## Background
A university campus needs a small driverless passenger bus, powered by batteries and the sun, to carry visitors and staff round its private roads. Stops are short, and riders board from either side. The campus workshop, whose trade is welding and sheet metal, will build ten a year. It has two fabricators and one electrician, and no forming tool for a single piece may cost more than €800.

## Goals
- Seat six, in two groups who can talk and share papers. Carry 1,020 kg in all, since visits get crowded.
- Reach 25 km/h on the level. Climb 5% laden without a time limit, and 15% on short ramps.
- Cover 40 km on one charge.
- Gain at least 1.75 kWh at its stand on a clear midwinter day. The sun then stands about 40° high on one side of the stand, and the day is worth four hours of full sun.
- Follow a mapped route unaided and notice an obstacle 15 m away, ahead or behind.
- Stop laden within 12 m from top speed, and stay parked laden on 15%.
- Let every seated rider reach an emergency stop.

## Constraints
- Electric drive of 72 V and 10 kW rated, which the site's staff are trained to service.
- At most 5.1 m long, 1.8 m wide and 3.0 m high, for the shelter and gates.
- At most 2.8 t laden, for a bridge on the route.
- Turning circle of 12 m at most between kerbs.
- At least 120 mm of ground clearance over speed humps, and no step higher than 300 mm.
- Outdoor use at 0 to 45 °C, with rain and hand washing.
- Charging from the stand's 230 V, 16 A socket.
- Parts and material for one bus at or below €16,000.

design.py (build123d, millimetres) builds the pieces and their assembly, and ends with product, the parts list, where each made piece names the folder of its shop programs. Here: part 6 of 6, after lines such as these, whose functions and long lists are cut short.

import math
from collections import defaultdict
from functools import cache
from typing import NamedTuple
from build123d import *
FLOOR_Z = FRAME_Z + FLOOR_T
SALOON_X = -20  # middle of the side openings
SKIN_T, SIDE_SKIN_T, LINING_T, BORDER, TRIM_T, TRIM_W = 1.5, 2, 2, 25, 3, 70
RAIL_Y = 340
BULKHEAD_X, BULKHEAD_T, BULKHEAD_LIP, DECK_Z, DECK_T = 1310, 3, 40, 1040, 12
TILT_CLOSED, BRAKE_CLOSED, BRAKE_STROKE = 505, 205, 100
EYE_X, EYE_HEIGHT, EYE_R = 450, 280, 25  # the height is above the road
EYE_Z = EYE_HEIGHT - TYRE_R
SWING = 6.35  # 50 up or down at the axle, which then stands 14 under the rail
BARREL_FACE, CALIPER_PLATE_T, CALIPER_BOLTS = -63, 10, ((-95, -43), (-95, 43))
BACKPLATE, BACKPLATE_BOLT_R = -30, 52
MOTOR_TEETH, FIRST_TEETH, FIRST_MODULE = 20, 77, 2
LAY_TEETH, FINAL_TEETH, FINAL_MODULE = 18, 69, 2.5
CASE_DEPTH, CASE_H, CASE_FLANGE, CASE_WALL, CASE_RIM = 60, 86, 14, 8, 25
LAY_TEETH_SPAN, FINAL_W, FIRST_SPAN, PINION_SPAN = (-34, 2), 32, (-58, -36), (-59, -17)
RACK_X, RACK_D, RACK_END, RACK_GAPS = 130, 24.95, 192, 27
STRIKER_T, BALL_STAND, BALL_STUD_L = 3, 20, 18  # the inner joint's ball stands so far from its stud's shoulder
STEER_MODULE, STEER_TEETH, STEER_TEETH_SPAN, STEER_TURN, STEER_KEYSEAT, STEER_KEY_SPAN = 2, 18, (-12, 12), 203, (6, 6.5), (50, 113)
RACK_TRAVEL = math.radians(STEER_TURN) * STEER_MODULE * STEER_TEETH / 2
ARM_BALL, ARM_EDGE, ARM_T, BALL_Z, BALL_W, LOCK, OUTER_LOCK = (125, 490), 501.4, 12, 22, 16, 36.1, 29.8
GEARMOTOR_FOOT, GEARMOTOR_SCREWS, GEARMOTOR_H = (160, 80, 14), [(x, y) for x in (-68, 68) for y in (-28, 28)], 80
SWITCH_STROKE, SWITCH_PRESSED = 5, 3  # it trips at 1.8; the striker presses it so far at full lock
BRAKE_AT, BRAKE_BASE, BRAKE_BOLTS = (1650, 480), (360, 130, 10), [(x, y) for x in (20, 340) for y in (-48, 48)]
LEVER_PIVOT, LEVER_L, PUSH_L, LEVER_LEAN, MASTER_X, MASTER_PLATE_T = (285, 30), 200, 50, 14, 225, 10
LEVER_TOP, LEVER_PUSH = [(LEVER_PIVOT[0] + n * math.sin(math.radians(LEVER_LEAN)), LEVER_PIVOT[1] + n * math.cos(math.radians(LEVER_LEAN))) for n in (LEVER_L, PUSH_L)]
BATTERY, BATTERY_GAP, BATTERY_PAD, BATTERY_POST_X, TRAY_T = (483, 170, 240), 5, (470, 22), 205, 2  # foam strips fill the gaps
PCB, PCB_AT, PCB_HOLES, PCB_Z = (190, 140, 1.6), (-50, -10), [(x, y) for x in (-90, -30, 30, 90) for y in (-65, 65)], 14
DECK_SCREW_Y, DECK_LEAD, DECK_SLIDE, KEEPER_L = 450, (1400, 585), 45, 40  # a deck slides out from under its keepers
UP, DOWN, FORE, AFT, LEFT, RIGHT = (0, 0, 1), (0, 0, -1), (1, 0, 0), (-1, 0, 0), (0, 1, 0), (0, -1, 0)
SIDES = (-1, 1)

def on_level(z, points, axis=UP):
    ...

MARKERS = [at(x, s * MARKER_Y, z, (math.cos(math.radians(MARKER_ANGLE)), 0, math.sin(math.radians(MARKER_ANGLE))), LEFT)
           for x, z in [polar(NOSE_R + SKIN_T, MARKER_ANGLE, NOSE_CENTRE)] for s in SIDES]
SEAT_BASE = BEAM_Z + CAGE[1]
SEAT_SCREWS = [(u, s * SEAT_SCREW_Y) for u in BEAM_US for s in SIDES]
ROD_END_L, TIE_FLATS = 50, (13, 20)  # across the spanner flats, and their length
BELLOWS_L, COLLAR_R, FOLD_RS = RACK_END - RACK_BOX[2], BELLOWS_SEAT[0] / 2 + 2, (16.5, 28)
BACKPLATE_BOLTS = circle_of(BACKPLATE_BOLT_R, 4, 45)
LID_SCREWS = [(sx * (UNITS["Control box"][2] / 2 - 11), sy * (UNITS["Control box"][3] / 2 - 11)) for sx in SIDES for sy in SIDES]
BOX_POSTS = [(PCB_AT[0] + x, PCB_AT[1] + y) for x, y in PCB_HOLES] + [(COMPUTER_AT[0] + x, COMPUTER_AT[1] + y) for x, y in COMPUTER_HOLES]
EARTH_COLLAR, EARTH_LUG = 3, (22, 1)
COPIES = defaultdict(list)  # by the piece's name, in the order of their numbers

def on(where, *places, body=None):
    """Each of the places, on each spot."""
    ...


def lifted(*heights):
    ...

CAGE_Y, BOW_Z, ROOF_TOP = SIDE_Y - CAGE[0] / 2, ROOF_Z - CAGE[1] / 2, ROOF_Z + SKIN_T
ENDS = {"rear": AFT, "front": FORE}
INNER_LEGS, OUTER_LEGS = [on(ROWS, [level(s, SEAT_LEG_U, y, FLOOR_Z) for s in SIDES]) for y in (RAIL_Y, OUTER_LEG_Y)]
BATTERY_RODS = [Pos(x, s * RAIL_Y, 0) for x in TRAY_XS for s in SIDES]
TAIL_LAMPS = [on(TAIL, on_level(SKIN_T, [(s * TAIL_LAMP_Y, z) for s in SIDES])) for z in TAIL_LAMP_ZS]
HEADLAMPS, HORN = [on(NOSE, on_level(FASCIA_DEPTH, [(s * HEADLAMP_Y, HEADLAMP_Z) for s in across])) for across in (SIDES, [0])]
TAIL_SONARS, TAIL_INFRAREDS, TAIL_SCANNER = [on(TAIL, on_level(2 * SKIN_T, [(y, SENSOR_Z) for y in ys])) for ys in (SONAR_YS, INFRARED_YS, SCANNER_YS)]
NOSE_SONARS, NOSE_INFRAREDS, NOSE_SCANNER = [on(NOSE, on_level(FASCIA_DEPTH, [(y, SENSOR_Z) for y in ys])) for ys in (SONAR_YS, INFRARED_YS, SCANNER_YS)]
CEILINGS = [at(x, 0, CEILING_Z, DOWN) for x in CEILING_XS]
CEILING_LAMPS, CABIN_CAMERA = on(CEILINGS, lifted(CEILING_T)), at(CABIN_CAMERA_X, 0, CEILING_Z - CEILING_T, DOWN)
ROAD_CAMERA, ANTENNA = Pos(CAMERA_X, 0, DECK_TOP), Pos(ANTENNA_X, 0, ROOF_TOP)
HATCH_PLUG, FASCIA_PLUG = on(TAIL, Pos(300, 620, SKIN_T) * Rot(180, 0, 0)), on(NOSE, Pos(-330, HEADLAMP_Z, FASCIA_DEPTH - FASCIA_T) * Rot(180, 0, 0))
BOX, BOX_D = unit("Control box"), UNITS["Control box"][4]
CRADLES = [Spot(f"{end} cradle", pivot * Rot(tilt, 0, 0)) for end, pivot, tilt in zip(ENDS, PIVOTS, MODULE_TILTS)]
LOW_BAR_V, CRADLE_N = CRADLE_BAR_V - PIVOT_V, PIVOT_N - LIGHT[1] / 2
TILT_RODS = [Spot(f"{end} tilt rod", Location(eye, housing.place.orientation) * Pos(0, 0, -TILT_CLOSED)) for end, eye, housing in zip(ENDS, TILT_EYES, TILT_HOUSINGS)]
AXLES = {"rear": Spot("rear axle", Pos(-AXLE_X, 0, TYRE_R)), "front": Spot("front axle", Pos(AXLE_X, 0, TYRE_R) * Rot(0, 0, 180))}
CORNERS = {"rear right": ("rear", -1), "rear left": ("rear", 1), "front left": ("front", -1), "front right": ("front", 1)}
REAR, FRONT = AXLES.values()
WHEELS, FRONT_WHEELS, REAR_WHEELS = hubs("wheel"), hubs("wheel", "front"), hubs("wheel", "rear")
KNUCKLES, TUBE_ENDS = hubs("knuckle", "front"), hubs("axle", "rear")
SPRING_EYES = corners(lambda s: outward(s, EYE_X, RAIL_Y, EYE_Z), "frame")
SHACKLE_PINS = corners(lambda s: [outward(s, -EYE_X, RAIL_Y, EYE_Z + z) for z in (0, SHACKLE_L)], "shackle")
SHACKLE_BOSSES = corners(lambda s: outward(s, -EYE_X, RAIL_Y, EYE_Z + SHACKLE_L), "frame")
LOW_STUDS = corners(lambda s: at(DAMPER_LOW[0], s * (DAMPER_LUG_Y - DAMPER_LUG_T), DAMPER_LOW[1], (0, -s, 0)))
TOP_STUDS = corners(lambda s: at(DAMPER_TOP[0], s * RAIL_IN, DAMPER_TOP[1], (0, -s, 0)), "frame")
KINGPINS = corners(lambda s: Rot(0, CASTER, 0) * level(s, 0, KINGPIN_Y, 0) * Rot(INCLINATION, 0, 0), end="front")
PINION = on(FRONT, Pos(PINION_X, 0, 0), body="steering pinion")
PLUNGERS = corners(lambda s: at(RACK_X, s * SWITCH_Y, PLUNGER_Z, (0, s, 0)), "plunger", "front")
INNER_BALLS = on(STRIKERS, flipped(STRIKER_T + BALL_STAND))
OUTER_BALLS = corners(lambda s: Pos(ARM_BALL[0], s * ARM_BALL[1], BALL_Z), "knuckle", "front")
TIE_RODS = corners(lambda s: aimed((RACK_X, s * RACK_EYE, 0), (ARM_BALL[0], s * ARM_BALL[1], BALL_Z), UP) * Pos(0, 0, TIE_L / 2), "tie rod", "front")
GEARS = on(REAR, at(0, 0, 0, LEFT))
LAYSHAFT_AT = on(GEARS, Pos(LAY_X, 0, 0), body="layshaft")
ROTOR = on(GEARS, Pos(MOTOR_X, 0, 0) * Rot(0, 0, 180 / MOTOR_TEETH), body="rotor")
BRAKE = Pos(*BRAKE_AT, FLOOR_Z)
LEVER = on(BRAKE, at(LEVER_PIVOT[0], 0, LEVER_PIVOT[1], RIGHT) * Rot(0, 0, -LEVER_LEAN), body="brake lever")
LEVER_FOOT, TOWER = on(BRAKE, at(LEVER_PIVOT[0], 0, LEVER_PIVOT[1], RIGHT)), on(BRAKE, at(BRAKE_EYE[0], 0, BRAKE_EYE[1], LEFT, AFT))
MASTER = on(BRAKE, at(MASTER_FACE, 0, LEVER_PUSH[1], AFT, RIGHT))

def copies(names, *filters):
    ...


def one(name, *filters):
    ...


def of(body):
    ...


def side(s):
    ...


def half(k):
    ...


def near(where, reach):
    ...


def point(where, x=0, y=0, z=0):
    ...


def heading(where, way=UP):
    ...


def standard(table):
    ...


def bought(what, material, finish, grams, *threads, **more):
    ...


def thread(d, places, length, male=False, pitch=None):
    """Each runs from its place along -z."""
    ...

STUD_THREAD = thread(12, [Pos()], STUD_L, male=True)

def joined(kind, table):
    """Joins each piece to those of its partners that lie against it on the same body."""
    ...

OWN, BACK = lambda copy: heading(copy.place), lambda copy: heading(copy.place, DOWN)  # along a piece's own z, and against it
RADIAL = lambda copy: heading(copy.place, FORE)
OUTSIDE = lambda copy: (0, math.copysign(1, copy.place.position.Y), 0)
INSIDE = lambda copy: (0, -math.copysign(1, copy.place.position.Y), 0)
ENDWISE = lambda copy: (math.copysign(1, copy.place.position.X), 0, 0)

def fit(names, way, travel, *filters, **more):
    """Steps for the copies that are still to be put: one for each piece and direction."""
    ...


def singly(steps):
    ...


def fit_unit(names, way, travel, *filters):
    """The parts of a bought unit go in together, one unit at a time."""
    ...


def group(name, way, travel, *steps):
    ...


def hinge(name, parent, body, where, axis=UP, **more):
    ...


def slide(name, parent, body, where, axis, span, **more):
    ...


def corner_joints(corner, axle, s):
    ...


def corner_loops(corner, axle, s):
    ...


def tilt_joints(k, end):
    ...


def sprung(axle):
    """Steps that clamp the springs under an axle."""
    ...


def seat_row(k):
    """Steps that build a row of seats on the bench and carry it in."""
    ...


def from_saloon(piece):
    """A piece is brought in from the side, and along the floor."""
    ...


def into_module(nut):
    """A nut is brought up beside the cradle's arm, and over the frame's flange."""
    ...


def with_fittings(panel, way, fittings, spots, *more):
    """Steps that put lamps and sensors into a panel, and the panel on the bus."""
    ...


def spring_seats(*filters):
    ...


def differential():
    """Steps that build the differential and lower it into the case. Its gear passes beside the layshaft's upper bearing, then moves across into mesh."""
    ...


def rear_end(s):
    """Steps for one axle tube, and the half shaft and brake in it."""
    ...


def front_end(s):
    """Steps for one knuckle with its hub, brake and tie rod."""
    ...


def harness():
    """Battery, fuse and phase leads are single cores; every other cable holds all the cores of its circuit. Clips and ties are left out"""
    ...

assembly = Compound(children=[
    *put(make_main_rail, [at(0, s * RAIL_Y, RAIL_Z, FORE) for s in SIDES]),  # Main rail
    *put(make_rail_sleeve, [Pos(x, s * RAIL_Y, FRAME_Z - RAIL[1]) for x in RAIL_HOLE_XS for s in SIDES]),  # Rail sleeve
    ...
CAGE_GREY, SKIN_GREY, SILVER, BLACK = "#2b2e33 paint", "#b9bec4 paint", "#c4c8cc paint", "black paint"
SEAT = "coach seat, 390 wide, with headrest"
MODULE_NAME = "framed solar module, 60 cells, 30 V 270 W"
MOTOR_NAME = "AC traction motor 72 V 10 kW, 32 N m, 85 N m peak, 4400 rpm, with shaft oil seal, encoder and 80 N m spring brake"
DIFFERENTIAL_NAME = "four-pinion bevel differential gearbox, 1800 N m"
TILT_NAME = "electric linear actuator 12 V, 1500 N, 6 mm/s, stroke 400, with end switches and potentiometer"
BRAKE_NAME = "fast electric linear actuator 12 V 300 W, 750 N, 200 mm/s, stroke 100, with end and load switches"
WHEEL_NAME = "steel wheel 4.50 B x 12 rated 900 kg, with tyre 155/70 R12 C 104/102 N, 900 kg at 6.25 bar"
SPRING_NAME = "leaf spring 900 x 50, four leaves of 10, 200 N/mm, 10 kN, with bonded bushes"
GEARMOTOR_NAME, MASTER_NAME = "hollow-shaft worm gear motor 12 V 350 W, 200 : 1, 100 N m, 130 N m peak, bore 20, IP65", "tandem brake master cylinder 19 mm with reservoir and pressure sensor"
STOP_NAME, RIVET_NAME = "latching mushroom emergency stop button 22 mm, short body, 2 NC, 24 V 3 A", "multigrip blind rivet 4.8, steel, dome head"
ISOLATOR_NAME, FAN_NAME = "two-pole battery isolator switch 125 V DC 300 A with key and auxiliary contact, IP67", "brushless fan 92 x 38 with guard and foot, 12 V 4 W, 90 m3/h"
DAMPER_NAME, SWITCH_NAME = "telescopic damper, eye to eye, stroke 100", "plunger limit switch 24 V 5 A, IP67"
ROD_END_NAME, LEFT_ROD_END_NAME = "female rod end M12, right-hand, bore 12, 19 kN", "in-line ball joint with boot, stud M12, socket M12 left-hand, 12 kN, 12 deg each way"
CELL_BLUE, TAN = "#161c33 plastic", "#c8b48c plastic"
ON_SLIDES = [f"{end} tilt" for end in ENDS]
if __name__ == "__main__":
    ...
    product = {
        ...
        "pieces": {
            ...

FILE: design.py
            **standard({"Eye bolt": "ISO4017 M12x90", "Shackle bolt": "ISO4017 M12x100", "Outer tie bolt": "ISO4017 M12x55", "Lever bolt": "ISO4017 M12x60",
                        "Oil plug": "ISO4017 M12x20", "Rail bolt": "ISO4017 M10x120", "Outrigger bolt": "ISO4017 M10x100", "Flange screw": "ISO4017 M10x30", "Ring screw": "ISO4017 M10x25", "Post screw": "ISO4017 M10x20",
                        "Seat screw": "ISO4017 M8x60", "Module screw": "ISO4017 M8x45", "Floor bolt": "ISO4017 M8x40", "Housing screw": "ISO4017 M8x25", "Mounting screw": "ISO4017 M8x20",
                        "Pinion screw with thread lock": "ISO4017 M8x16", "Motor screw": "ISO4762 M10x30", "Case screw": "ISO4762 M8x25", "Grab screw": "ISO4762 M8x80", "Actuator pin": "ISO4762 M6x40", "Switch screw": "ISO4762 M5x30",
                        "Lid screw": "ISO4762 M5x12", "Unit screw": "ISO4762 M5x16", "Armrest screw with thread lock": "ISO7380 M10x50", "Shield screw": "ISO7380 M6x16", "Board screw": "ISO7045 M3x8",
                        "Panel screw": "TAPPING 4.2x13", "Table screw": "TAPPING 4.2x19", "Deck screw": "ISO7380 M5x25", "Cover screw": "ISO7380 M5x16", "Battery rod": "ROD M10x400",
                        "Kingpin nut": "ISO7040 M16", "Chassis nut": "ISO7040 M12", "Rail nut": "ISO7040 M10", "Floor nut": "ISO7040 M8", "Actuator nut": "ISO7040 M6", "Thin nut": "ISO4035 M12",
                        "Spindle washer": "ISO7089 M20", "Kingpin washer": "ISO7089 M16", "Chassis washer": "ISO7089 M12", "Case dowel": "ISO2338 8x24",
                        "Armrest dowel": "ISO2338 12x24", "Module nut": "ISO7040 M8", "Earth nut": "ISO7040 M6", "Stay screw": "ISO4017 M8x20", "Stay nut": "ISO7040 M8",
                        "Encoder magnet": "MAGNET 6x3", "Upper pinion bearing inner": "BEARING 6204", "Upper pinion bearing outer": "BEARING 6204", "Lower pinion bearing inner": "BEARING 6203",
                        "Lower pinion bearing outer": "BEARING 6203"}),
            "Floor washer": bought("large washer ISO 7093, 8.4 x 24 x 2", "steel", "zinc steel", 6),
            "Pinion washer": bought("large washer ISO 7093, 8.4 x 24 x 2", "steel", "zinc steel", 6),
            "Stay washer": bought("large washer ISO 7093, 8.4 x 24 x 2", "steel", "zinc steel", 6),
            "Shield washer": bought("large washer ISO 7093, 6.4 x 18 x 1.6", "steel", "zinc steel", 3),
            "Armrest washer": bought("large washer ISO 7093, 10.5 x 30 x 2.5", "steel", "black steel", 12),
            "Sealing ring": bought("copper sealing ring DIN 7603 A, 12 x 18 x 1.5", "copper", "copper", 2),
            "Breather": bought("gearbox breather plug M12", "brass", "brass", 35, thread(12, [Pos()], 14, True)),
            "Rivet nut": bought("blind rivet nut M5, steel, small countersunk head, grip 0.5 to 3", "steel", "zinc steel", 2, thread(5, [Pos()], 12), set=True),
            "Skin rivet nut": bought("blind rivet nut M5, steel, small countersunk head, grip 0.5 to 3", "steel", "zinc steel", 2, thread(5, [Pos()], SKIN_T + 9), set=True),
            "Earth stud": bought("earthing weld stud M6 x 16 with collar", "steel", "copper", 6, thread(6, [Pos(0, 0, 16)], 16 - EARTH_COLLAR, True)),
            "Earth lug": bought("ring terminal M6, 2.5 mm2", "copper", "tin-plated steel", 2),
            "Windscreen tape": bought("double-sided acrylic foam glazing tape, 2 thick", "foam", "black rubber", 130),
            "Window tape": bought("double-sided acrylic foam glazing tape, 2 thick, 30 wide", "foam", "black rubber", 140),
            "Pillar rivet": bought(RIVET_NAME, "steel", "zinc steel", 2.6, set=True),
            "End sill rivet": bought(RIVET_NAME, "steel", "zinc steel", 2.6, set=True),
            "Saloon sill rivet": bought(RIVET_NAME, "steel", "zinc steel", 2.6, set=True),
            "Skin rivet": bought(RIVET_NAME, "steel", "zinc steel", 2.6, set=True),
            "Step rivet": bought(RIVET_NAME, "steel", "zinc steel", 2.6, set=True),
            "Bumper plug": bought("ribbed tube plug 80 x 25", "HDPE", "black plastic", 14),
            "Loom grommet": bought("long EPDM grommet, hole 25, bore 20", "rubber", "black rubber", 10),
            "Roof grommet": bought("EPDM grommet, hole 25, bore 20", "rubber", "black rubber", 2),
            "Lead grommet": bought("sealing EPDM grommet, hole 12.5, cable 5", "rubber", "black rubber", 1),
            "Mains grommet": bought("sealing EPDM grommet, hole 20, cable 9", "rubber", "black rubber", 5),
            "Battery pad": bought("self-adhesive foam rubber strip 22 x 8", "foam", "black rubber", 12),
            "Strap pad": bought("self-adhesive foam rubber strip 50 x 6", "foam", "black rubber", 6),
            "Pivot bush": bought("wrapped composite bush 16 x 18 x 20", "steel", "tin-plated steel", 8),
            "Kingpin bush": bought("wrapped composite bush 25 x 28 x 25", "steel", "tin-plated steel", 23),
            "Rack bush": bought("wrapped composite bush 25 x 28 x 25", "steel", "tin-plated steel", 23),
            "Thrust washer": bought("composite thrust washer 26 x 44 x 1.5", "steel", "tin-plated steel", 11),
            "Steering key": bought("shaft key 6 x 6 x 63, round ends", "steel C45", "bright steel", 17),
            "Motor key": bought("shaft key 6 x 6 x 40, round ends", "steel C45", "bright steel", 11),
            "Layshaft key": bought("shaft key 8 x 7 x 20, round ends", "steel C45", "bright steel", 8),
            "Inner hub cone": bought("wheel hub taper roller bearing, 35 x 72 x 18.25", "bearing steel 100Cr6", "ground steel", 214),
            "Inner hub cup": bought("wheel hub taper roller bearing, 35 x 72 x 18.25", "bearing steel 100Cr6", "ground steel", 106),
            "Outer hub cone": bought("wheel hub taper roller bearing, 25 x 52 x 16.25", "bearing steel 100Cr6", "ground steel", 100),
            "Outer hub cup": bought("wheel hub taper roller bearing, 25 x 52 x 16.25", "bearing steel 100Cr6", "ground steel", 50),
            "Layshaft bearing inner": bought("cylindrical roller bearing NJ 205, 25 x 52 x 15", "bearing steel 100Cr6", "ground steel", 45),
            "Layshaft bearing outer": bought("cylindrical roller bearing NJ 205, 25 x 52 x 15", "bearing steel 100Cr6", "ground steel", 95),
            "Differential bearing inner": bought("ball bearing 6008, 40 x 68 x 15", "bearing steel 100Cr6", "ground steel", 70),
            "Differential bearing outer": bought("ball bearing 6008, 40 x 68 x 15", "bearing steel 100Cr6", "ground steel", 120),
            "Wheel bearing inner": bought("ball bearing 6207-2RS, 35 x 72 x 17", "bearing steel 100Cr6", "ground steel", 95),
            "Wheel bearing outer": bought("ball bearing 6207-2RS, 35 x 72 x 17", "bearing steel 100Cr6", "ground steel", 195),
            "Hub seal": bought("rotary shaft seal 50 x 72 x 8, type A, nbr", "rubber", "black rubber", 32),
            "Axle seal": bought("rotary shaft seal 30 x 47 x 7, type A, nbr", "rubber", "black rubber", 16),
            "Hub cap": bought("push-in rubber grease cap 52, nbr", "rubber", "black rubber", 12),
            "Spindle nut": bought("castle nut DIN 935 M20 x 1.5", "steel", "zinc steel", 70, thread(20, [Pos(0, 0, 22)], 22, pitch=1.5)),
            "Split pin": bought("split pin ISO1234 4 x 36, zinc-plated steel", "steel", "zinc steel", 4, set=True),
            "Wheel stud": bought("knurled wheel stud M12 x 1.5 x 40", "steel", "black steel", 42, thread(12, [Pos(0, 0, 40)], 26, True, 1.5)),
            "Wheel nut": bought("wheel nut M12 x 1.5", "steel", "zinc steel", 18, thread(12, [Pos(0, 0, 13)], 13, pitch=1.5)),
            "Wheel rim": bought(WHEEL_NAME, "steel", BLACK, 5800),
            "Tyre": bought(WHEEL_NAME, "rubber", "black rubber", 7000),
            "Wheel cover": bought("push-on wheel cover, 12 inch", "ABS", "#c4c8cc plastic", 380),
            "Leaf spring": bought(SPRING_NAME, "spring steel", BLACK, 6300),
            "Leaf spring tail": bought(SPRING_NAME, "spring steel", BLACK, 4200),
            "Damper tube": bought(DAMPER_NAME, "steel", BLACK, 800),
            "Damper rod": bought(DAMPER_NAME, "steel", BLACK, 500),
            "Bump stop": bought("rubber bump stop 50 x 45, stud M10", "rubber", "black rubber", 110, thread(10, [Pos(0, 0, 14)], 14, True)),
            "Brake disc": bought("solid brake disc 220 x 10, four holes on 100", "cast iron", "grey steel", 3000),
            "Brake caliper": bought("floating brake caliper, piston 48, with pads", "cast iron", "grey steel", 2200, thread(10, on_level(BARREL_FACE + CALIPER_PLATE_T, CALIPER_BOLTS, DOWN), 22)),
            "Drum brake": bought("hydraulic drum brake 200 x 35 on its back plate", "steel", BLACK, 2400, thread(8, on_level(BACKPLATE + 8, BACKPLATE_BOLTS), 8)),
            "Brake drum": bought("brake drum 200 x 35, four holes on 100", "cast iron", "grey steel", 3300),
            "Half shaft": bought("flanged half shaft 35, splined, 650 long", "alloy steel 42CrMo4", "steel", 5200),
            "Differential cage": bought(DIFFERENTIAL_NAME, "ductile iron", "grey steel", 3400),
            "Side gear": bought(DIFFERENTIAL_NAME, "steel", "steel", 220),
            "Traction motor": bought(MOTOR_NAME, "aluminium", "#8d949b paint", 14000),
            "Traction motor stator": bought(MOTOR_NAME, "steel", "copper", 11000),
            "Traction motor rotor": bought(MOTOR_NAME, "steel", "steel", 8000, thread(8, [Pos(0, 0, CASE_H + PINION_SPAN[1] - 0.5)], 18)),
            "Steering gearmotor": bought(GEARMOTOR_NAME, "aluminium", "#8d949b paint", 6400, thread(8, on_level(0, GEARMOTOR_SCREWS, DOWN), GEARMOTOR_FOOT[2])),
            "Steering gearmotor shaft": bought(GEARMOTOR_NAME, "steel", "steel", 1200),
            "Steering encoder": bought("absolute multiturn magnetic angle sensor 5 V, analogue output over two turns, IP67", "PBT-GF30", "black plastic", 45),
            "Rack bellows": bought("steering rack bellows with breather, collars 20 and 36, 45 to 185 long", "rubber", "black rubber", 40),
            "Bellows clip": bought("stepless ear clip 40 x 7", "stainless steel 304", "steel", 6),
            "Rod end": bought(ROD_END_NAME, "steel", "zinc steel", 81, thread(12, [Pos(0, 0, 22 - ROD_END_L)], 22)),
            "Rod end ball": bought(ROD_END_NAME, "bearing steel", "chrome", 26),
            "Left hand rod end": bought(LEFT_ROD_END_NAME, "steel", "zinc steel", 124, thread(12, [Pos(0, 0, 22 - ROD_END_L)], 22)),
            "Left hand rod end ball": bought(LEFT_ROD_END_NAME, "steel", "zinc steel", 79, thread(12, [Pos(0, 0, BALL_STAND + BALL_STUD_L)], BALL_STUD_L, True)),
            "Left hand nut": bought("thin nut ISO 4035 M12, left-hand", "steel", "zinc steel", 8, thread(12, [Pos(0, 0, 6)], 6)),
            "Rod end spacer": bought("rod end spacer 12 x 18 x 8", "steel", "zinc steel", 9),
            "Limit switch": bought(SWITCH_NAME, "zinc", "#1f4fa8 paint", 130),
            "Limit switch plunger": bought(SWITCH_NAME, "stainless steel 304", "steel", 18),
            "Master cylinder": bought(MASTER_NAME, "aluminium", "aluminium", 620),
            "Brake reservoir": bought(MASTER_NAME, "PP", "white plastic", 260),
            "Master piston": bought(MASTER_NAME, "steel", "steel", 260),
            "Brake actuator": bought(BRAKE_NAME, "aluminium", "aluminium", 1700),
            "Brake actuator rod": bought(BRAKE_NAME, "stainless steel 304", "chrome", 250),
            "Tilt actuator": bought(TILT_NAME, "aluminium", BLACK, 1020),
            "Tilt actuator rod": bought(TILT_NAME, "stainless steel 304", "chrome", 640),
            "Module frame": bought(MODULE_NAME, "aluminium", "aluminium", 3000),
            "Module laminate": bought(MODULE_NAME, "glass", "white plastic", 14500),
            "Module cells": bought(MODULE_NAME, "glass", CELL_BLUE, 700),
            "Upper cell field": bought("flexible solar laminate, 48 cells, 24 V 110 W", "PET", CELL_BLUE, 1900),
            "Upper cell ribbons": bought("flexible solar laminate, 48 cells, 24 V 110 W", "copper", "#8f98a8 paint", 70),
            "Lower cell field": bought("flexible solar laminate, 37 cells, 18 V 85 W", "PET", CELL_BLUE, 1700),
            "Lower cell ribbons": bought("flexible solar laminate, 37 cells, 18 V 85 W", "copper", "#8f98a8 paint", 55),
            "Tail cell field": bought("flexible solar laminate, 33 cells, 16 V 75 W", "PET", CELL_BLUE, 1400),
            "Roof gland": bought("solar cable entry box, IP67", "ABS", "#2b2e33 plastic", 320),
            "Seat cushion": bought(SEAT, "foam", TAN, 5500, thread(8, on_level(SEAT_BASE, SEAT_SCREWS, DOWN), 25)),
            "Seat back": bought(SEAT, "foam", TAN, 5200),
            "Seat shell": bought(SEAT, "ABS", "white plastic", 1500),
            "Headrest": bought(SEAT, "foam", "#1b2a4e plastic", 900),
            "Traction battery": bought("sealed valve-regulated deep-cycle lead-acid battery 12 V 170 Ah", "lead", "#d9dbdd plastic", 50000),
            "Backup battery": bought("sealed lead-acid battery 12 V 40 Ah", "lead", "black plastic", 13000),
            "Motor controller": bought("AC motor controller 72 V (105 V at most) 400 A with CAN, precharge from its key input, and brake output, IP65", "aluminium", "aluminium", 4200),
            "Contactor": bought("sealed DC contactor 125 V 300 A, coil 12 V, with auxiliary contact", "PA6-GF30", "black plastic", 650),
            "Isolator": bought(ISOLATOR_NAME, "PA6-GF30", "black plastic", 480, thread(22, [Pos(0, 0, 14)], 13.5, True, 1.5)),
            "Isolator key": bought(ISOLATOR_NAME, "PA6-GF30", "red plastic", 10),
            "Isolator nut": bought(ISOLATOR_NAME, "PA6-GF30", "black plastic", 4, thread(22, [Pos(0, 0, 6)], 6, pitch=1.5)),
            "Backup relay": bought("sealed battery relay 12 V 150 A with a 125 A fuse on its input stud and a fused coil", "PA6-GF30", "black plastic", 280),
            "Stop relay": bought("two-channel safety relay 12 V 6 A, force-guided, with instant contacts and one delayed by 3 s, in a sealed case", "PA6-GF30", "#e0b400 plastic", 350),
            "Drive relay": bought("sealed power relay 12 V 80 A with mirror contact", "PA6-GF30", "black plastic", 160),
            "Brake relay": bought("sealed two-pole changeover relay 12 V 40 A", "PA6-GF30", "black plastic", 180),
            "Brake battery": bought("sealed 12 V 30 A buffer unit with 5 Ah battery, charger, relay timed to 5 s and charge contact", "ABS", "black plastic", 2600),
            "Rear bay fan": bought(FAN_NAME, "PBT-GF30", "black plastic", 220),
            "Front bay fan": bought(FAN_NAME, "PBT-GF30", "black plastic", 220),
            "Cover plug": bought("sealed, keyed in-line connector, 8 poles, 13 A", "PA6-GF30", "grey plastic", 35),
            "Main fuse": bought("fuse 150 V DC 250 A in its holder", "PA6-GF30", "black plastic", 160),
            "Tray fuse": bought("fuse 150 V DC 250 A in its holder, for the middle of the pack", "PA6-GF30", "black plastic", 160),
            "Backup fuse box": bought("sealed fuse box 12 V, six ways of 2 to 60 A and a negative bar", "PA6-GF30", "black plastic", 380),
            "Solar tracker": bought("boost solar tracker, 10 to 60 V in, for a 72 V battery, 300 W, IP65", "aluminium", "#1f4fa8 paint", 800),
            "Charger": bought("battery charger 230 V in, 72 V 20 A out, with fuse", "aluminium", "aluminium", 3200),
            "Fuse box": bought("sealed fuse box 150 V DC, eight ways of 5 to 25 A on a charge bar and a load bar, and a negative bar", "PA6-GF30", "black plastic", 550),
            "Converter": bought("isolated converter 72 V to 13.8 V 50 A, with a fused fan output, IP65", "aluminium", "aluminium", 1500),
            "Steering driver": bought("DC motor driver 12 V 60 A with limit switch inputs, IP65", "aluminium", BLACK, 450),
            "Actuator driver": bought("DC motor driver 12 V, three channels of 30 A, IP65", "aluminium", BLACK, 520),

            "Control box": bought("enclosure 320 x 220 x 74 with cable glands, IP65", "ABS", "#c9ccce plastic", 770, thread(5, on_level(BOX_D, LID_SCREWS), 12), thread(3, on_level(PCB_Z, BOX_POSTS), 9)),
            "Control box lid": bought("enclosure 320 x 220 x 74 with cable glands, IP65", "ABS", "#c9ccce plastic", 290),
            "Computer": bought("single-board computer 12 V 10 W with satellite receiver, Bluetooth and CAN", "FR4", "green plastic", 180),
            "Amber lamp": bought("LED indicator lamp 12 V 2 W, round, stud mount", "PC", "#d9821e plastic", 160, STUD_THREAD),
            "Red lamp": bought("LED stop and tail lamp 12 V 3 W, round, stud mount", "PC", "#b3201c plastic", 160, STUD_THREAD),
            "Reversing lamp": bought("LED reversing lamp 12 V 3 W, round, stud mount", "PC", "#d5d8da plastic", 160, STUD_THREAD),
            "Headlamp": bought("LED headlamp 12 V 15 W, round, stud mount", "aluminium", "white plastic", 350, STUD_THREAD),
            "Horn": bought("flat electronic horn 12 V 12 W, stud mount", "ABS", "black plastic", 110, STUD_THREAD),
            "Marker lamp": bought("LED marker lamp 12 V 1 W, stud mount", "PC", "#d9821e plastic", 60, STUD_THREAD),
            "Ceiling lamp": bought("LED ceiling lamp 12 V 4 W, round, stud mount", "PC", "white plastic", 180, STUD_THREAD),
            "Ultrasonic sensor": bought("ultrasonic range sensor 12 V, 0.3 to 5 m, addressable on RS-485, M12", "PBT-GF30", "black plastic", 25, STUD_THREAD),
            "Infrared sensor": bought("infrared time-of-flight range sensor 12 V, 0.1 to 20 m, addressable on RS-485, M12", "PBT-GF30", "black plastic", 30, STUD_THREAD),
            "Laser scanner": bought("solid-state laser scanner 12 V 4 W, 25 m outdoors, 16 segments across 45 deg, 3 deg high, addressable on RS-485, IP67, stud mount", "aluminium", BLACK, 350, STUD_THREAD),
            "Cabin camera": bought("camera 12 V 3 W on a bracket", "ABS", "white plastic", 220, STUD_THREAD),
            "Road camera": bought("wide-angle road camera 12 V 3 W on a stalk", "aluminium", BLACK, 380, STUD_THREAD),
            "Antenna": bought("satellite and Bluetooth roof antenna, stud mount", "ABS", "black plastic", 120, STUD_THREAD),
            "Stop button": bought(STOP_NAME, "PA6", "red plastic", 56, thread(22, [Pos(0, 0, -0.5)], 13, True, 1.5)),
            "Stop button nut": bought(STOP_NAME, "PA6", "grey plastic", 4, thread(22, [Pos(0, 0, 6)], 6, pitch=1.5)),
            "Charging inlet": bought("surface mains inlet 230 V 16 A with lid and a pilot switch that the plug opens, IP44", "PA6", "#1f4fa8 plastic", 210),
        },
        "bodies": {body: [copy.name for kind in COPIES.values() for copy in kind if copy.body == body] for body in dict.fromkeys(copy.body for kind in COPIES.values() for copy in kind)},
        # Every screw in a tapped hole goes in with thread lock. The gear case's faces, and the post screws through the roof, get liquid sealant; the case holds 2 l of gear oil.
        # Skins, linings and cell fields lie on a thin elastic adhesive, drawn without thickness
        "joins": joined("weld", {
            "Outrigger": "Outrigger sleeve", "Battery bar": "Bar sleeve",
            "Main rail": "Rail sleeve, Cross member, Outrigger, End beam, Housing wall, Spring hanger, Shackle boss, Upper damper stud, Buffer bracket, Buffer gusset", "Buffer bracket": "Buffer gusset",
            "Middle sill, Rear sill, Front sill": "Outrigger, End beam, Wheel housing, Step hanger",
            "Wheel housing": "Housing wall, Arch flare, Rear pillar, Front pillar", "Rear pillar": "Rear bulkhead stay", "Front pillar": "Front bulkhead stay",
            "Tail hoop, Nose hoop": "End beam, Rear pillar, Front pillar, Cant rail, Roof bow, Waist rail, Deck keeper, Corner gusset",
            "Cant rail": "Roof bow, Rear pillar, Front pillar", "End step bearer": "Step hanger, Step brace", "Step brace": "Main rail",
            "Post pad, Stop bracket, Grab bracket": "Roof bow", "Bumper": "End beam", "Earth stud": "End beam", "Step arm": "Step hanger, Step bearer, Running board, End step", "Running board": "Running board rim, Step bearer", "End step": "End step rim",
            "Post foot": "Rear post, Front post, Foot lug", "Post cap": "Rear post, Front post, Post head", "Cradle bar": "Cradle arm, Pivot lug, Rod lug", "Cradle arm": "Cradle sleeve",
            "Seat beam": "Seat leg, Seat brace, Seat sleeve, Seat end plate", "Seat brace": "Seat leg", "Seat end plate": "Shield spacer, Dish spacer", "Table leg": "Table foot, Table bracket",
            "Front beam, Axle tube": "Spring saddle, Damper lug, Beam cap, Steering plate, Steering gusset, Tube flange, Bearing housing",
            "Damper lug": "Lower damper stud", "Beam cap": "Kingpin fork", "Steering plate": "Steering gusset", "Knuckle": "Steering arm, Caliper plate",
            "Brake base": "Brake tower, Lever lug, Master bracket", "Brake lever": "Lever hub, Push pin", "Battery tray": "Battery stop",
        }) + joined("glue", {
            "Main rail": "Saloon floor, Rear arch floor, Front arch floor, Tail floor, Nose floor",
            "Tail hoop": "Roof skin, Tail cap, Tail skin, Rear side skin", "Nose hoop": "Roof skin, Nose cap, Windscreen tape, Nose skin, Front side skin", "Cant rail": "Roof skin, Gutter",
            "Roof bow, Ceiling pad": "Ceiling panel, Rear ceiling panel, Camera ceiling panel", "Tail skin": "Window tape, Tail strip", "Window tape": "Rear window", "Windscreen tape": "Windscreen", "Tail cap": "Tail cell field, Tail strip",
            "Rear side skin": "Upper cell field, Lower cell field, Rear lining", "Front side skin": "Front sill bead, Front lining", "Roof skin": "Roof gland",
            "Recline button": "Left seat shield, Right seat shield", "Pedestal cover": "Seat leg", "Left armrest, Right armrest": "Armrest pad", "Backup battery": "Strap pad", "Steering pinion": "Encoder magnet",
            "Rear loom seal": "Rear arch floor", "Front loom seal": "Front arch floor", "Battery pad": "Traction battery", "Cover plug": "Tail hatch, Nose fascia",
            "Pillar bead": "Rear pillar trim, Front pillar trim", "Saloon sill bead": "Saloon sill trim",
        }) + joined("stake", {
            "Pillar rivet": "Rear pillar, Front pillar", "End sill rivet": "Rear sill, Front sill", "Saloon sill rivet": "Middle sill", "Rivet nut": "Rear bulkhead, Front bulkhead, End beam",
            "Skin rivet": "Nose hoop", "Step rivet": "Running board rim, End step rim", "Skin rivet nut": "Tail skin, Nose skin",
        }) + joined("clamp", {"Rack bellows": "Bellows clip"}) + joined("press", {
            "Bumper": "Bumper plug", "Cross member": "Loom grommet", "Roof skin": "Roof grommet, Lead grommet", "Tail floor": "Mains grommet, Lead grommet",
            "Pivot bush": "Post head, Shackle boss", "Knuckle": "Kingpin bush", "Rack housing": "Rack bush, Rack bellows, Upper pinion bearing outer, Lower pinion bearing outer",
            "Steering pinion": "Upper pinion bearing inner, Lower pinion bearing inner", "Front hub": "Wheel stud, Inner hub cup, Outer hub cup, Hub seal, Hub cap",
            "Half shaft": "Wheel stud, Wheel bearing inner, Bearing collar", "Wheel rim": "Wheel cover", "Layshaft": "First gear, Layshaft bearing inner", "Differential cage": "Differential bearing inner",
            "Right gear case, Left gear case": "Axle seal, Differential bearing outer", "Right gear case": "Case dowel", "Seat end plate": "Armrest dowel",
        }),
        "joints": [
            *[hinge(f"{end} suspension", "frame", axle.body, on(axle, Pos(EYE_X, 0, EYE_Z)), heading(axle, LEFT), range=[-SWING, SWING]) for end, axle in AXLES.items()],
            *[joint for corner, where in CORNERS.items() for joint in corner_joints(corner, *where)],
            *[hinge(wheel.body, REAR.body, wheel.body, wheel, LEFT) for wheel in REAR_WHEELS],
            hinge("traction", REAR.body, "differential", GEARS, LEFT),
            hinge("layshaft", REAR.body, "layshaft", LAYSHAFT_AT, LEFT),
            hinge("rotor", REAR.body, "rotor", ROTOR, LEFT),
            hinge("steering", FRONT.body, "steering pinion", PINION, range=[-STEER_TURN, STEER_TURN]),
            slide("rack", FRONT.body, "rack", on(FRONT, Pos(RACK_X, 0, 0)), LEFT, (-RACK_TRAVEL, RACK_TRAVEL)),
            *[hinge(knuckle.body, FRONT.body, knuckle.body, pin, heading(pin), range=span) for knuckle, pin, span in zip(KNUCKLES, KINGPINS, ([-OUTER_LOCK, LOCK], [-LOCK, OUTER_LOCK]))],
            *[hinge(wheel.body, knuckle.body, wheel.body, wheel, LEFT) for knuckle, wheel in zip(KNUCKLES, FRONT_WHEELS)],
            *[{**hinge(rod.body, "rack", rod.body, ball, heading(rod)), "type": "ball"} for rod, ball in zip(TIE_RODS, INNER_BALLS)],
            *[slide(plunger.body, FRONT.body, plunger.body, plunger, heading(plunger), (-SWITCH_STROKE, 0)) for plunger in PLUNGERS],
            *[joint for k, end in enumerate(ENDS) for joint in tilt_joints(k, end)],
            hinge("brake lever", "frame", "brake lever", LEVER, RIGHT, range=[0, 2 * LEVER_LEAN]),
            hinge("brake eye", "frame", "brake actuator", TOWER, RIGHT),
            slide("brake", "brake actuator", "brake rod", TOWER, AFT, (0, 2 * (LEVER_TOP[0] - LEVER_PIVOT[0]))),
            slide("master piston", "frame", "master piston", MASTER, AFT, (0, 2 * (LEVER_PUSH[0] - LEVER_PIVOT[0]))),
        ],
        "loops": [
            *[loop for corner, where in CORNERS.items() for loop in corner_loops(corner, *where)],
            *[{"between": [rod.body, ball.body], "at": point(ball), "type": "ball"} for rod, ball in zip(TIE_RODS, OUTER_BALLS)],
            *[{"between": [rod.body, cradle.body], "at": point(rod, z=TILT_CLOSED), "axis": list(FORE)} for rod, cradle in zip(TILT_RODS, CRADLES)],
            {"between": ["brake rod", "brake lever"], "at": point(LEVER, y=LEVER_L), "axis": list(RIGHT)},
        ],
        "couples": [
            *[{"follows": gear.body, "drive": "traction", "ratio": 1, "between": [gear.name, "Differential cage-1"], "unit": True} for gear in copies("Side gear")],
            {"follows": "layshaft", "drive": "traction", "ratio": -FINAL_TEETH / LAY_TEETH, "between": ["Layshaft-1", "Final gear-1"]},
            {"follows": "rotor", "drive": "layshaft", "ratio": -FIRST_TEETH / MOTOR_TEETH, "between": ["Motor pinion-1", "First gear-1"]},
            {"follows": "rack", "drive": "steering", "ratio": RACK_TRAVEL / STEER_TURN, "between": ["Steering rack-1", "Steering pinion-1"]},
        ],
        "followers": [
            {"joint": "master piston", "between": ["Master piston-1", "Push pin-1"], "toward": -1},
            *[{"joint": plunger.body, "between": [f"Limit switch plunger-{k}", f"Switch striker-{k}"], "toward": 1} for k, plunger in enumerate(PLUNGERS, 1)],
        ],
        "stops": [{"joint": f"{end} suspension", "at": SWING, "between": [one(beam), one("Bump stop", half(k), side(-1))]} for k, end, beam in zip(SIDES, ENDS, ("Axle tube", "Front beam"))],
        "springs": [{"copy": bellows.name, "from": [FRONT.body, point(bellows.place)], "to": ["rack", point(bellows.place, z=BELLOWS_L)]} for bellows in copies("Rack bellows")],
        "bends": [[stop.name, beam.name] for k in SIDES for stop in copies("Bump stop", half(k)) for beam in copies("Axle tube, Front beam", half(k)) if k > 0 or OWN(beam)[1] == OUTSIDE(stop)[1]],
        "rolls": {"along": list(FORE), "wheels": [[tyre.body, tyre.name] for tyre in copies("Tyre")], "driven_by": "rear right wheel"},
        "drives": [
            {"joint": "traction", "by": ["Traction motor stator-1", "Traction motor rotor-1"], "rated": 448, "peak": 1190, "speed": 1770, "brake": True},
            {"joint": "steering", "by": ["Steering gearmotor-1", "Steering gearmotor shaft-1"], "rated": 100, "peak": 130, "speed": 90},
            {"joint": "brake", "by": ["Brake actuator-1", "Brake actuator rod-1"], "rated": 750, "peak": 750, "speed": 200},
            *[{"joint": joint, "by": [f"Tilt actuator-{k}", f"Tilt actuator rod-{k}"], "rated": 1500, "peak": 1500, "speed": 6, "brake": True} for k, joint in enumerate(ON_SLIDES, 1)],
        ],
        "tools": [{"on": "Saloon floor-1", "at": [SALOON_X, 0, FLOOR_Z], "payload_kg": 1020}],
        "carries": [*[{"on": [seat.name], "newtons": 1000} for seat in copies("Seat cushion")], {"on": [floor.name for floor in copies("Saloon floor")], "newtons": 4000}],
        # Supply rails
        # 72 V (88 V on charge): six 12 V 170 Ah batteries in series, a 250 A fuse at each tray's plus, and the isolator in the tail. Its first pole feeds the contactor and the motor controller (three
        #   phases, 165 A rated, 400 A peak; the motor's encoder and spring brake by a lead of their own), and the fuse box's load bar: the converter, and the controller's key input, which precharges
        #   it past the open contactor. Its second pole, linked to the first on the battery's side, takes the charge bar: five solar trackers (4 A each; the two fields of a side lie in series, 42 V) and the mains charger (20 A).
        # 13.8 V: converter, 50 A, buffered by the backup battery, whose relay the isolator's auxiliary contact holds in: one key switches the whole bus off. The backup fuse box feeds the steering
        #   driver (gear motor, 52 A peak; both limit switches act on it directly) and the actuator driver (brake 25 A, two tilt actuators 5 A each), each through a drive relay, the brake battery with the brake relay behind it,
        #   the front fan and the control box (10 A). The rear fan hangs on the converter; both run whenever the pack can be charged.
        #   The brake battery passes this supply on to the brake relay, and feeds it for 5 s more when the supply ends.
        #   The converter's lead has two cores of 10 mm2; the steering's leads have two of 6 mm2 behind a 50 A fuse, the actuator driver's two of 4 mm2 behind 40 A.
        # 230 V: from the inlet to the charger only; the inlet's earth also goes to a stud of its own on the frame. Neither pole of the 72 V pack touches the frame.
        # Interface board: a fuse each for its logic, the computer, the stop circuit, the lamps and horn, the nose's sensors and the tail's sensors, and a 5 V regulator each for the logic and for the
        #   steering encoder, the pressure sensor and the tilt potentiometers. Motor controller and computer are on CAN (command, speed, distance, pack voltage, faults); the range sensors of each end
        #   are on an RS-485 bus of their own. Left and right indicators, tail, brake, reversing, head and ceiling lamps and the horn each have an output. No two of its sockets are alike.
        # Stop circuit: the four buttons lie in series on both channels of the stop relay, which the board's watchdog drops too. At once it opens the contactor, so that the spring brake comes on, cuts
        #   the actuator driver, and drops the brake relay, which then feeds the brake actuator straight from the brake battery's output. After 3 s, with the bus at rest, it cuts the steering driver too.
        #   The inlet's pilot switch lies in the contactor's coil lead, so the bus cannot drive while it is plugged in.
        "cables": harness(),
        "order": [
            # The welded frame and cage
            *fit("Main rail", UP, 10, side(-1)), *fit("Cross member, Main rail", LEFT, 50), *fit("Shackle boss", OUTSIDE, 80), *fit("Spring hanger", DOWN, 40), *fit("Upper damper stud", INSIDE, 70), *fit("Buffer bracket, Buffer gusset", OUTSIDE, 80),
            *fit("Outrigger, Rail sleeve, Outrigger sleeve", UP, 90), *fit("End beam", ENDWISE, 50), *fit("Housing wall, Middle sill, Rear sill, Front sill", OUTSIDE, 350), *fit("Wheel housing, Arch flare", OUTSIDE, 350),
            *fit("Step hanger", DOWN, 30), *fit("Step arm, Step bearer", OUTSIDE, 40), *fit("Running board, End step", OUTSIDE, 150), *fit("Running board rim, End step rim", DOWN, 50), *fit("Bumper, Earth stud", FORE, 30),
            *fit("Rear pillar, Front pillar, Tail hoop, Nose hoop, Cant rail", UP, 60), *fit("Roof bow", UP, 60, lambda copy: copy.place.position.Z == BOW_Z), *fit("Roof bow, Waist rail", ENDWISE, 100),
            *fit("Rear bulkhead stay, Front bulkhead stay", ENDWISE, 30),
            *fit("Corner gusset", OUTSIDE, 30), *fit("Grab bracket, Post pad, Stop bracket", UP, 30), *singly(fit("Deck keeper", BACK, 60)), *fit("End step bearer, Step brace", DOWN, 50), *fit("Bumper plug, Loom grommet, Step rivet", OWN, 50),
            # Axles, springs and wheels
            *fit("Bump stop", DOWN, 30), *fit("Pivot bush", BACK, 30, near(SHACKLE_BOSSES, 50)),
            *group("rear axle", DOWN, 200,
                   fit("Right gear case", UP, 10), fit_unit("Differential bearing inner, Differential bearing outer", LEFT, 100, side(-1)),
                   # Both of the layshaft's bearings are pressed on at the bench, with its other end on the anvil
                   group("layshaft", LEFT, 100, fit("Layshaft", UP, 10), fit("Layshaft key", RADIAL, 20), fit("First gear", RIGHT, 60), fit_unit("Layshaft bearing inner, Layshaft bearing outer", OUTSIDE, 30)),
                   differential(), fit("Case dowel, Left gear case", LEFT, 100), fit("Case screw, Sealing ring, Oil plug, Breather", LEFT, 110), fit("Axle seal", BACK, 20),
                   group("motor", RIGHT, 90, fit_unit("Traction motor, Traction motor stator, Traction motor rotor", UP, 10), fit("Motor key", RADIAL, 10), fit("Motor pinion, Pinion washer, Pinion screw with thread lock", LEFT, 50)),
                   fit("Motor screw", OWN, 240), rear_end(-1), rear_end(1), sprung("rear")),
            *group("front axle", DOWN, 200,
                   fit("Front beam", UP, 10), fit("Beam cap", OUTSIDE, 20), fit("Kingpin fork", OUTSIDE, 130), fit("Steering plate", UP, 20), fit("Steering gusset", AFT, 50), spring_seats(),
                   group("rack", DOWN, 130, fit("Rack housing", UP, 10), fit("Rack bush", BACK, 40), fit_unit("Lower pinion bearing inner, Lower pinion bearing outer", UP, 80), fit("Steering rack", LEFT, 330),
                         fit("Steering pinion", UP, 80), fit_unit("Upper pinion bearing inner, Upper pinion bearing outer", UP, 80), fit("Encoder magnet, Steering encoder", DOWN, 20),
                         fit("Lid screw", OWN, 20, of("axle")),
                         *[group(f"{hand} bellows", (0, s, 0), 170, fit("Rack bellows", UP, 10, side(s)), fit("Bellows clip", BACK, 20, side(s))) for s, hand in zip(SIDES, ("right", "left"))]),
                   fit("Housing screw", UP, 40), fit_unit("Limit switch, Limit switch plunger", UP, 30), fit("Switch screw", UP, 40),
                   fit("Steering key", RADIAL, 12), fit_unit("Steering gearmotor, Steering gearmotor shaft", UP, 90), fit("Mounting screw", DOWN, 30, of("axle")),
                   front_end(-1), front_end(1), sprung("front")),
            *fit("Eye bolt", OWN, 100), *fit("Shackle sleeve", OUTSIDE, 80), *[step for plates in (OUTSIDE, INSIDE) for step in fit("Shackle plate", plates, 10, lambda copy: (abs(copy.place.position.Y) > RAIL_Y) == (plates is OUTSIDE))],
            *fit("Shackle bolt", OWN, 110), *fit_unit("Damper tube, Damper rod", INSIDE, 70), *fit("Chassis washer", OWN, 30, near(LOW_STUDS + TOP_STUDS, 100)),
            *fit("Chassis nut", OWN, 30, near(SPRING_EYES + SHACKLE_PINS + LOW_STUDS + TOP_STUDS, 100)), *fit_unit("Wheel rim, Tyre", OWN, 200), *fit("Wheel nut, Wheel cover", OWN, 60),
            # Floors, bulkheads and what stands in the bays
            *fit("Rear arch floor, Front arch floor, Tail floor, Nose floor", UP, 300), *singly(fit("Saloon floor", UP, 100)), *fit("Rear bulkhead, Front bulkhead", BACK, 400), *fit("Rivet nut", OWN, 20),
            *[step for hatch in copies("Floor hatch") for step in from_saloon(hatch)], *singly(fit("Panel screw", UP, 100)),
            *fit("Rear loom seal, Front loom seal, Mains grommet", UP, 20), *fit("Lead grommet", UP, 20, lambda copy: copy.place.position.Z == FLOOR_Z),
            *singly(fit("Rail bolt", UP, 125, lambda copy: abs(copy.place.position.X) > BULKHEAD_X)), *fit("Stay screw, Stay washer, Stay nut", OWN, 30),
            *fit("Backup relay, Stop relay, Drive relay, Brake relay, Brake battery, Rear bay fan, Front bay fan", OWN, 50),
            *fit("Motor controller, Contactor, Main fuse, Tray fuse, Backup fuse box, Solar tracker, Charger, Fuse box, Converter, Steering driver, Actuator driver, Control box", OWN, 50), *fit("Unit screw", OWN, 100, lambda copy: copy.place.position.Z > FLOOR_Z),
            *fit("Interface board, Computer, Board screw, Control box lid, Lid screw", OWN, 80),
            *group("brake actuator", UP, 100, fit("Brake base", UP, 10), fit("Brake tower, Lever lug, Master bracket", UP, 20),
                   group("brake lever", UP, 60, fit("Lever hub", UP, 10), fit("Brake lever", lambda copy: (0, math.copysign(1, copy.place.position.Y - BRAKE_AT[1]), 0), 20), fit("Push pin, Lever sleeve", LEFT, 40)),
                   fit("Lever bolt", OWN, 70), fit("Chassis nut", OWN, 30, near(LEVER_FOOT, 50)), fit_unit("Master cylinder, Brake reservoir, Master piston", UP, 80), singly(fit("Mounting screw", OWN, 30)),
                   fit_unit("Brake actuator, Brake actuator rod", UP, 60), fit("Actuator pin, Actuator nut", OWN, 50, near(BRAKE, 600))),
            *fit("Backup tray, Backup battery, Strap pad, Backup strap", UP, 200), *singly(fit("Floor bolt", UP, 300)), *fit("Floor washer, Floor nut", DOWN, 300),
            *singly(fit("Battery tray, Battery stop", UP, 60)), *singly(fit("Traction battery", UP, 100)), *fit("Battery pad", UP, 250),
            *fit("Rail nut", UP, 10, near(on(BATTERY_RODS, lifted(FLOOR_Z + TRAY_T)), 1)), *[step for k, end in zip(SIDES, ENDS) for step in group(f"{end} battery bar", UP, 30, fit("Battery bar, Bar sleeve", UP, 40, half(k)))], *fit("Battery rod", UP, 420),
            *[{"put": [one(deck)], "path": [[-k * DECK_SLIDE, 0, 0], [0, 0, 30]]} for k, deck in zip(SIDES, ("Rear deck", "Front deck"))], *fit("Deck screw", UP, 30), *fit("Road camera", UP, 30),
            # Seats and table
            *seat_row(-1), *seat_row(1), *[step for bolt in copies("Rail bolt", near(INNER_LEGS, 150)) for step in from_saloon(bolt)],
            *group("table", UP, 50, fit("Table top", UP, 10), fit("Table bracket, Table screw", DOWN, 30), fit("Table leg, Table foot", DOWN, 30)),
            *singly(fit("Rail bolt, Outrigger bolt", UP, 125)), *singly(fit("Rail nut", OWN, 30)),
            # Skins, lamps and sensors
            *fit("Ceiling panel, Rear ceiling panel, Camera ceiling panel, Ceiling pad, Ceiling lamp, Cabin camera, Stop button", DOWN, 40), *fit("Stop button nut", UP, 40),
            *[step for s, hand in zip(SIDES, ("right", "left")) for step in group(f"{hand} grab rail", DOWN, 100, fit("Grab rail", UP, 10, side(s)), fit("Grab spacer", UP, 30, side(s)))], *fit("Grab screw", DOWN, 100),
            *singly(fit("Thin nut", OWN, 30, near([CEILINGS, CABIN_CAMERA, ROAD_CAMERA], 20))),
            *with_fittings("Roof skin", UP, "Antenna", ANTENNA), *fit("Tail cap, Tail cell field", (-1, 0, 1), 40), *fit("Nose cap", (1, 0, 1), 40), *fit("Windscreen tape, Windscreen", FORE, 40),
            *with_fittings("Nose skin", FORE, "Marker lamp", MARKERS),
            *with_fittings("Tail skin", AFT, "Amber lamp, Red lamp, Reversing lamp", TAIL_LAMPS, fit("Isolator", FORE, 30), fit("Isolator nut, Isolator key", AFT, 30)),
            *fit("Window tape, Rear window, Tail strip", AFT, 30), *fit("Skin rivet nut", OWN, 20),
            *with_fittings("Tail hatch", AFT, "Ultrasonic sensor, Infrared sensor, Laser scanner, Cover plug", TAIL_SONARS + TAIL_INFRAREDS + TAIL_SCANNER + HATCH_PLUG),
            *with_fittings("Nose fascia", FORE, "Headlamp, Horn, Ultrasonic sensor, Infrared sensor, Laser scanner, Cover plug", HEADLAMPS + HORN + NOSE_SONARS + NOSE_INFRAREDS + NOSE_SCANNER + FASCIA_PLUG),
            *fit("Charging inlet", DOWN, 20), *fit("Earth lug, Earth nut", OWN, 20), *fit("Cover screw, Unit screw", OWN, 90),
            *[step for end in ("Rear", "Front") for s, hand in zip(SIDES, ("right", "left"))
              for step in group(f"{end.lower()} {hand} side", (0, s, 0), 60, fit(f"{end} side skin", UP, 10, side(s)), fit(f"{end} lining", INSIDE, 10, side(s)))],
            *fit("Rear pillar trim, Front pillar trim, Rear sill trim, Front sill trim, Front sill bead, Gutter", OUTSIDE, 60), *fit("Saloon sill trim, Saloon sill bead, Pillar bead", OUTSIDE, 70),
            *fit("Pillar rivet, End sill rivet, Saloon sill rivet, Skin rivet", OWN, 30), *fit_unit("Upper cell field, Upper cell ribbons", OUTSIDE, 60), *fit_unit("Lower cell field, Lower cell ribbons", OUTSIDE, 60),
            # Roof modules
            *fit("Roof grommet, Lead grommet, Roof gland", UP, 20),
            *[step for k, end in zip(SIDES, ENDS) for step in (
                *group(f"{end} post", UP, 50, fit("Post foot", UP, 10, half(k)), fit("Rear post, Front post, Foot lug, Post cap, Post head", UP, 20, half(k)), fit("Pivot bush", BACK, 30, half(k))),
                *fit("Post screw", UP, 30, half(k)), *fit_unit("Tilt actuator, Tilt actuator rod", UP, 60, half(k)),
                *group(f"{end} cradle", heading(CRADLES[k > 0]), 80, fit("Cradle bar", UP, 10, near(on(CRADLES[k > 0], Pos(0, 0, CRADLE_N)), 1)), fit("Cradle arm", OWN, 1000, half(k)),
                       fit("Cradle sleeve, Cradle bar, Pivot lug, Rod lug", heading(CRADLES[k > 0], DOWN), 50, half(k))))],
            *fit("Pivot pin", OWN, 220), *fit("Chassis washer, Chassis nut", OWN, 30), *fit("Actuator pin, Actuator nut", OWN, 50),
            *fit_unit("Module frame, Module laminate, Module cells", OWN, 60), *fit("Module screw", OWN, 50), *[into_module(nut) for nut in copies("Module nut")],
        ],
        "show": [
            {"move": {"traction": 260}, "seconds": 2},
            {"move": {"steering": 150, "rear tilt": 200, "front tilt": 220}, "seconds": 1.5},
            {"move": {"steering": 0, "traction": 470}, "seconds": 1.5},
            {"move": {"brake": 90, "front suspension": 2}, "seconds": 0.6},
            {"move": {"brake": 0, "front suspension": 0, "rear tilt": 0, "front tilt": 0}, "seconds": 1.2},
        ],
        "spec": {"size": [4640, None, None], "grams": 1500000, "volts": 72, "watts": 10000},
    }
